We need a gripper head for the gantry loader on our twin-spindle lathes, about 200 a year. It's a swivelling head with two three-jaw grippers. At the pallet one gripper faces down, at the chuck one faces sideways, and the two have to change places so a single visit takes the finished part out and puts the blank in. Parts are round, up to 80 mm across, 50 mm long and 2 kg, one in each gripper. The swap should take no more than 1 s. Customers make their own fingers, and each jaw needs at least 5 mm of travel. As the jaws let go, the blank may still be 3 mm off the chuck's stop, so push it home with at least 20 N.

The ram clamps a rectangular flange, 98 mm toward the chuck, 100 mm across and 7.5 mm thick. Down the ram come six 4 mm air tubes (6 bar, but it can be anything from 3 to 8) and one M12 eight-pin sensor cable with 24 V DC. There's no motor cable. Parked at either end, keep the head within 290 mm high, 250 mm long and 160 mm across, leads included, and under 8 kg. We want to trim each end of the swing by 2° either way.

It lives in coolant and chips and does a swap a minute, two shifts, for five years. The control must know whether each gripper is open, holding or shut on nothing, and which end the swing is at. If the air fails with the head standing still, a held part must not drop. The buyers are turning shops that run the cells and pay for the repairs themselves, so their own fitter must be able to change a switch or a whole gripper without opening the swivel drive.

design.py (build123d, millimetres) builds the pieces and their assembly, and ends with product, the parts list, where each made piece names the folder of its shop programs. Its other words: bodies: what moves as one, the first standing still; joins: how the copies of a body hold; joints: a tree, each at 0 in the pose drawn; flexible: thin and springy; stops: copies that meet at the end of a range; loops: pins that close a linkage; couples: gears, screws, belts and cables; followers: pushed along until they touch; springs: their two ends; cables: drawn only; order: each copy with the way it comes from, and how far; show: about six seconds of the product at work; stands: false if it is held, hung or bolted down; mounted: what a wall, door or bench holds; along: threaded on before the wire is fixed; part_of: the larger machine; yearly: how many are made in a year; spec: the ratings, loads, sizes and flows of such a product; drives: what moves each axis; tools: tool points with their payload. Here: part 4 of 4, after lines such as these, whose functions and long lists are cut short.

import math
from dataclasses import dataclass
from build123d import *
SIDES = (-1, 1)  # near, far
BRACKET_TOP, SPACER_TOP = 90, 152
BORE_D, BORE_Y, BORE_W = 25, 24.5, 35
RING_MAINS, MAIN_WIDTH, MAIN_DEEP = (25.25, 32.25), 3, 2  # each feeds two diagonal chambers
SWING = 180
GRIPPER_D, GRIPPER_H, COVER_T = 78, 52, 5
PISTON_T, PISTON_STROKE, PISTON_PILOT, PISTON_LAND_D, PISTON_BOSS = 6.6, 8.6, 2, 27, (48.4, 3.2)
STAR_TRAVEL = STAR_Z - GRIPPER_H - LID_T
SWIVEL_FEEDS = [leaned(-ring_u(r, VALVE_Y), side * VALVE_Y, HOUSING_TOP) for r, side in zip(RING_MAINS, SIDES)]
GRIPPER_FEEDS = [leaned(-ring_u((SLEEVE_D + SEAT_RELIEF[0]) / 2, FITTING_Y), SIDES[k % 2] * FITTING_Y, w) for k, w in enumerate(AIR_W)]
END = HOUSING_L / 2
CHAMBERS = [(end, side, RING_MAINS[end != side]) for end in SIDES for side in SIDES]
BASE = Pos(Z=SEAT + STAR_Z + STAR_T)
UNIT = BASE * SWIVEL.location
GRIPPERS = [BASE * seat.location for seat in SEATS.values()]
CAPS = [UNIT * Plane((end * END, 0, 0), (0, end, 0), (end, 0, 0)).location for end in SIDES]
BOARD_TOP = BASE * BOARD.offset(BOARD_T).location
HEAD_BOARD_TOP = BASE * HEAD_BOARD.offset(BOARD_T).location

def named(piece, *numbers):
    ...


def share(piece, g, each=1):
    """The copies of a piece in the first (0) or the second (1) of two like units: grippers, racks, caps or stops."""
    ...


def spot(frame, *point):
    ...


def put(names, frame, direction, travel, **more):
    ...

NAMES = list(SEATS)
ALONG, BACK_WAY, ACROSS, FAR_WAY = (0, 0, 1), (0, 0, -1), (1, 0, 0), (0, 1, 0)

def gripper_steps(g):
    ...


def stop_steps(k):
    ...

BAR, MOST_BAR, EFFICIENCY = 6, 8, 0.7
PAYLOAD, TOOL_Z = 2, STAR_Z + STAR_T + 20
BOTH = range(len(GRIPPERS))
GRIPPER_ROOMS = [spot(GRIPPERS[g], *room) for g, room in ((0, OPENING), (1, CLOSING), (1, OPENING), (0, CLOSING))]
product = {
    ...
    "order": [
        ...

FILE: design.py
        {"group": "swivel unit", "steps": [
            {"put": ["Swivel housing-1"]},
            *[step for k, end in enumerate(SIDES) for step in (
                {"group": f"rack {k + 1}", "steps": [
                    {"put": [f"Rack piston-{k + 1}"]},
                    *[put(band, UNIT, (e, 0, 0), 15) for band, e in zip(share("Wear band", k, 2), SIDES)],
                    put(share("Rack seal", k, 2)[k], UNIT, (end, 0, 0), 15),
                ]},
                put(f"@rack {k + 1}", UNIT, (end, 0, 0), 150),  # greased, with its bare groove leading
                put(share("Rack seal", k, 2)[1 - k], UNIT, (-end, 0, 0), 15),  # the rack is pushed 7 further for this seal, and back again
            )],
            {"group": "pinion", "steps": [
                {"put": ["Pinion shaft-1"]},
                put(named("Duct plug", 1, 2, 3, 4), UNIT, ALONG, 10),
                put("Preload washer-1", UNIT, BACK_WAY, 20),
                put(["Bearing inner ring-1", "Bearing outer ring-1"], UNIT, BACK_WAY, 20),
            ]},
            put("@pinion", UNIT, BACK_WAY, 90),
            put("Output seal-1", UNIT, BACK_WAY, 12),
            put(["Bearing inner ring-2", "Bearing outer ring-2"], UNIT, ALONG, 55),
            put("Shaft circlip-1", UNIT, ALONG, 50),
            {"group": "slip ring", "steps": [{"put": ["Slip ring stator-1", "Slip ring rotor-1"]}, put("Rotor bush-1", UNIT, BACK_WAY, 10)]},
            put("@slip ring", UNIT, ALONG, 12),  # the bush stretches over the rotor's small plug, which drops through the shaft first
            *[step for k, name in enumerate(("Upper", "Lower")) for step in (
                {"group": f"{name} cap", "steps": [{"put": [f"{name} cap-1"]}, put(share("Cap O-ring", k, 2), CAPS[k], BACK_WAY, 8)]},
                put(f"@{name} cap", CAPS[k], ALONG, 15),
                put(named(f"{name} cap screw", 1, 2, 3, 4), CAPS[k], ALONG, 50),
            )],
            put(named("End adjuster", 1, 2), UNIT, ACROSS, 45),
            put(named("Seal nut", 1, 2), UNIT, ACROSS, 20),
            put(["Inner face O-ring-1", "Middle face O-ring-1", "Outer face O-ring-1", *named("Dowel", 1, 2)], UNIT, ALONG, 50),
        ]},
        put("@swivel unit", UNIT, BACK_WAY, 65),
        put(named("Housing screw", 1, 2, 3, 4), UNIT, BACK_WAY, 55),
        {"group": "output", "steps": [{"put": ["Output flange-1"]}, *[put(named(piece, 1, 2, 3, 4), UNIT, ALONG, 15) for piece in ("Duct pin", "Duct O-ring")], put("Spigot O-ring-1", UNIT, BACK_WAY, 8)]},
        put("@output", UNIT, BACK_WAY, 15),
        put(named("Shaft screw", 1, 2, 3, 4), UNIT, BACK_WAY, 18),
        {"group": "carrier", "steps": [
            {"put": ["Carrier-1"]},
            put([*named("Port O-ring", 1, 2, 3, 4), "Dowel-3"], UNIT, ALONG, 12),
            *[put(named("Dowel", 4 + 2 * g, 5 + 2 * g), GRIPPERS[g], ALONG, 12) for g in BOTH],
            put("Stop dog-1", BASE, (0, -1, 0), 20),
            put(named("Dog screw", 1, 2), BASE, (0, -1, 0), 30),
        ]},
        put("@carrier", UNIT, BACK_WAY, 20),
        put(named("Carrier screw", 1, 2, 3, 4), UNIT, BACK_WAY, 70),
        {"group": "sockets", "steps": [
            {"put": ["Head board-1"]},
            put("Rotor header-1", HEAD_BOARD_TOP, ALONG, 8),
            put(named("M5 socket", 1, 2, 3, 4), BASE, FAR_WAY, 8),
            put("Socket plate-1", BASE, FAR_WAY, 12),
            put(named("Socket nut", 1, 2, 3, 4), BASE, FAR_WAY, 8),
            put("Rotor plug-1", HEAD_BOARD_TOP, ALONG, 8),
        ]},
        put("Plate O-ring-1", BASE, FAR_WAY, 15),
        put("@sockets", BASE, FAR_WAY, 25),
        put(named("Plate screw", 1, 2), BASE, FAR_WAY, 20),
        *stop_steps(0),
        *stop_steps(1),
        *[step for g in BOTH for step in (
            put(named("Port O-ring", 5 + 2 * g, 6 + 2 * g), GRIPPERS[g], ALONG, 8),
            gripper_steps(g),
            put(f"@{NAMES[g]} gripper", GRIPPERS[g], ALONG, 15),
            put(share("Gripper bolt", g, 3), GRIPPERS[g], ALONG, 65),
            put(f"Pusher star-{g + 1}", GRIPPERS[g], ALONG, 10),
            put(share("Star screw", g, 3), GRIPPERS[g], ALONG, 15),
        )],
        put(named("M5 plug", 1, 2, 3, 4), BASE, FAR_WAY, 10),  # each passes its hole in the carrier's leg before its gripper is bolted on
        put(["Spacer O-ring-1", *named("Spacer dowel", 1, 2), *named("Air fitting", 1, 2, 3, 4)], BASE, ALONG, 12),
        put(named("Flow control", 1, 2), BASE, ALONG, 12),
        {"group": "spacer", "steps": [{"put": ["Spacer-1"]}, put("Sensor socket-1", BASE, ALONG, 70)]},  # the socket's wires hang free while it is screwed in
        put("@spacer", BASE, ALONG, 40),
        put(named("Spacer screw", 1, 2, 3, 4), BASE, ALONG, 75),
        put("Service cover-1", BASE, FAR_WAY, 30),
        put(named("Service screw", 1, 2, 3, 4), BASE, FAR_WAY, 30),
        {"group": "board", "steps": [{"put": ["Junction board-1"]}, put(["Socket header-1", "Stator header-1", *named("Lead header", 1, 2)], BOARD_TOP, ALONG, 10)]},
        put("@board", BOARD_TOP, ALONG, 25),
        put(named("Board screw", 1, 2), BOARD_TOP, ALONG, 28),
        put(["Socket plug-1", "Stator plug-1", *named("Lead plug", 1, 2)], BOARD_TOP, ALONG, 20),
        put("Hatch O-ring-1", BOARD_TOP, ALONG, 10),
        {"group": "hatch", "steps": [{"put": ["Junction hatch-1"]}, put("Hatch vent-1", BOARD_TOP, BACK_WAY, 5)]},
        put("@hatch", BOARD_TOP, ALONG, 10),
        put(named("Hatch screw", *range(1, 9)), BOARD_TOP, ALONG, 12),
    ],
    "show": [
        {"move": {"lower star": STAR_TRAVEL}, "seconds": 0.5},  # down on a blank
        {"move": {"lower grip": PISTON_STROKE}, "seconds": 0.5},
        {"move": {"side star": STAR_TRAVEL, "side grip": PISTON_STROKE}, "seconds": 0.6},  # the finished part out of the chuck
        {"move": {"swivel": SWING}, "seconds": 1.5},
        {"move": {"lower grip": 0, "lower star": 0}, "seconds": 0.7},  # the blank into the chuck
        {"move": {"side grip": 0, "side star": 0}, "seconds": 0.7},  # the finished part put down
        {"move": {"swivel": 0}, "seconds": 1.5},
    ],
    "spec": {
        "grams": 6000,
        "volts": 24,
        "flows": [
            *[{"of": "air", "bar": BAR, "in": spot(BASE, p.X, p.Y, BRACKET_TOP - 6), "out": spot(UNIT, end * (END + 1), side * BORE_Y, BORE_W), "bore": 2}
              for p, r in zip(SWIVEL_FEEDS, RING_MAINS) for end, side, main in CHAMBERS if main == r],
            *[{"of": "air", "bar": BAR, "in": spot(BASE, p.X, p.Y, BRACKET_TOP - 6), "out": room, "bore": 1.5} for p, room in zip(GRIPPER_FEEDS, GRIPPER_ROOMS)],
        ],
        "loads": [{"on": f"Gripper body-{g + 1}", "newtons": 2 * PAYLOAD * 9.81, "way": [0, 0, -1], "at": spot(GRIPPERS[g], 0, 0, GRIPPER_H)} for g in BOTH],
    },
}
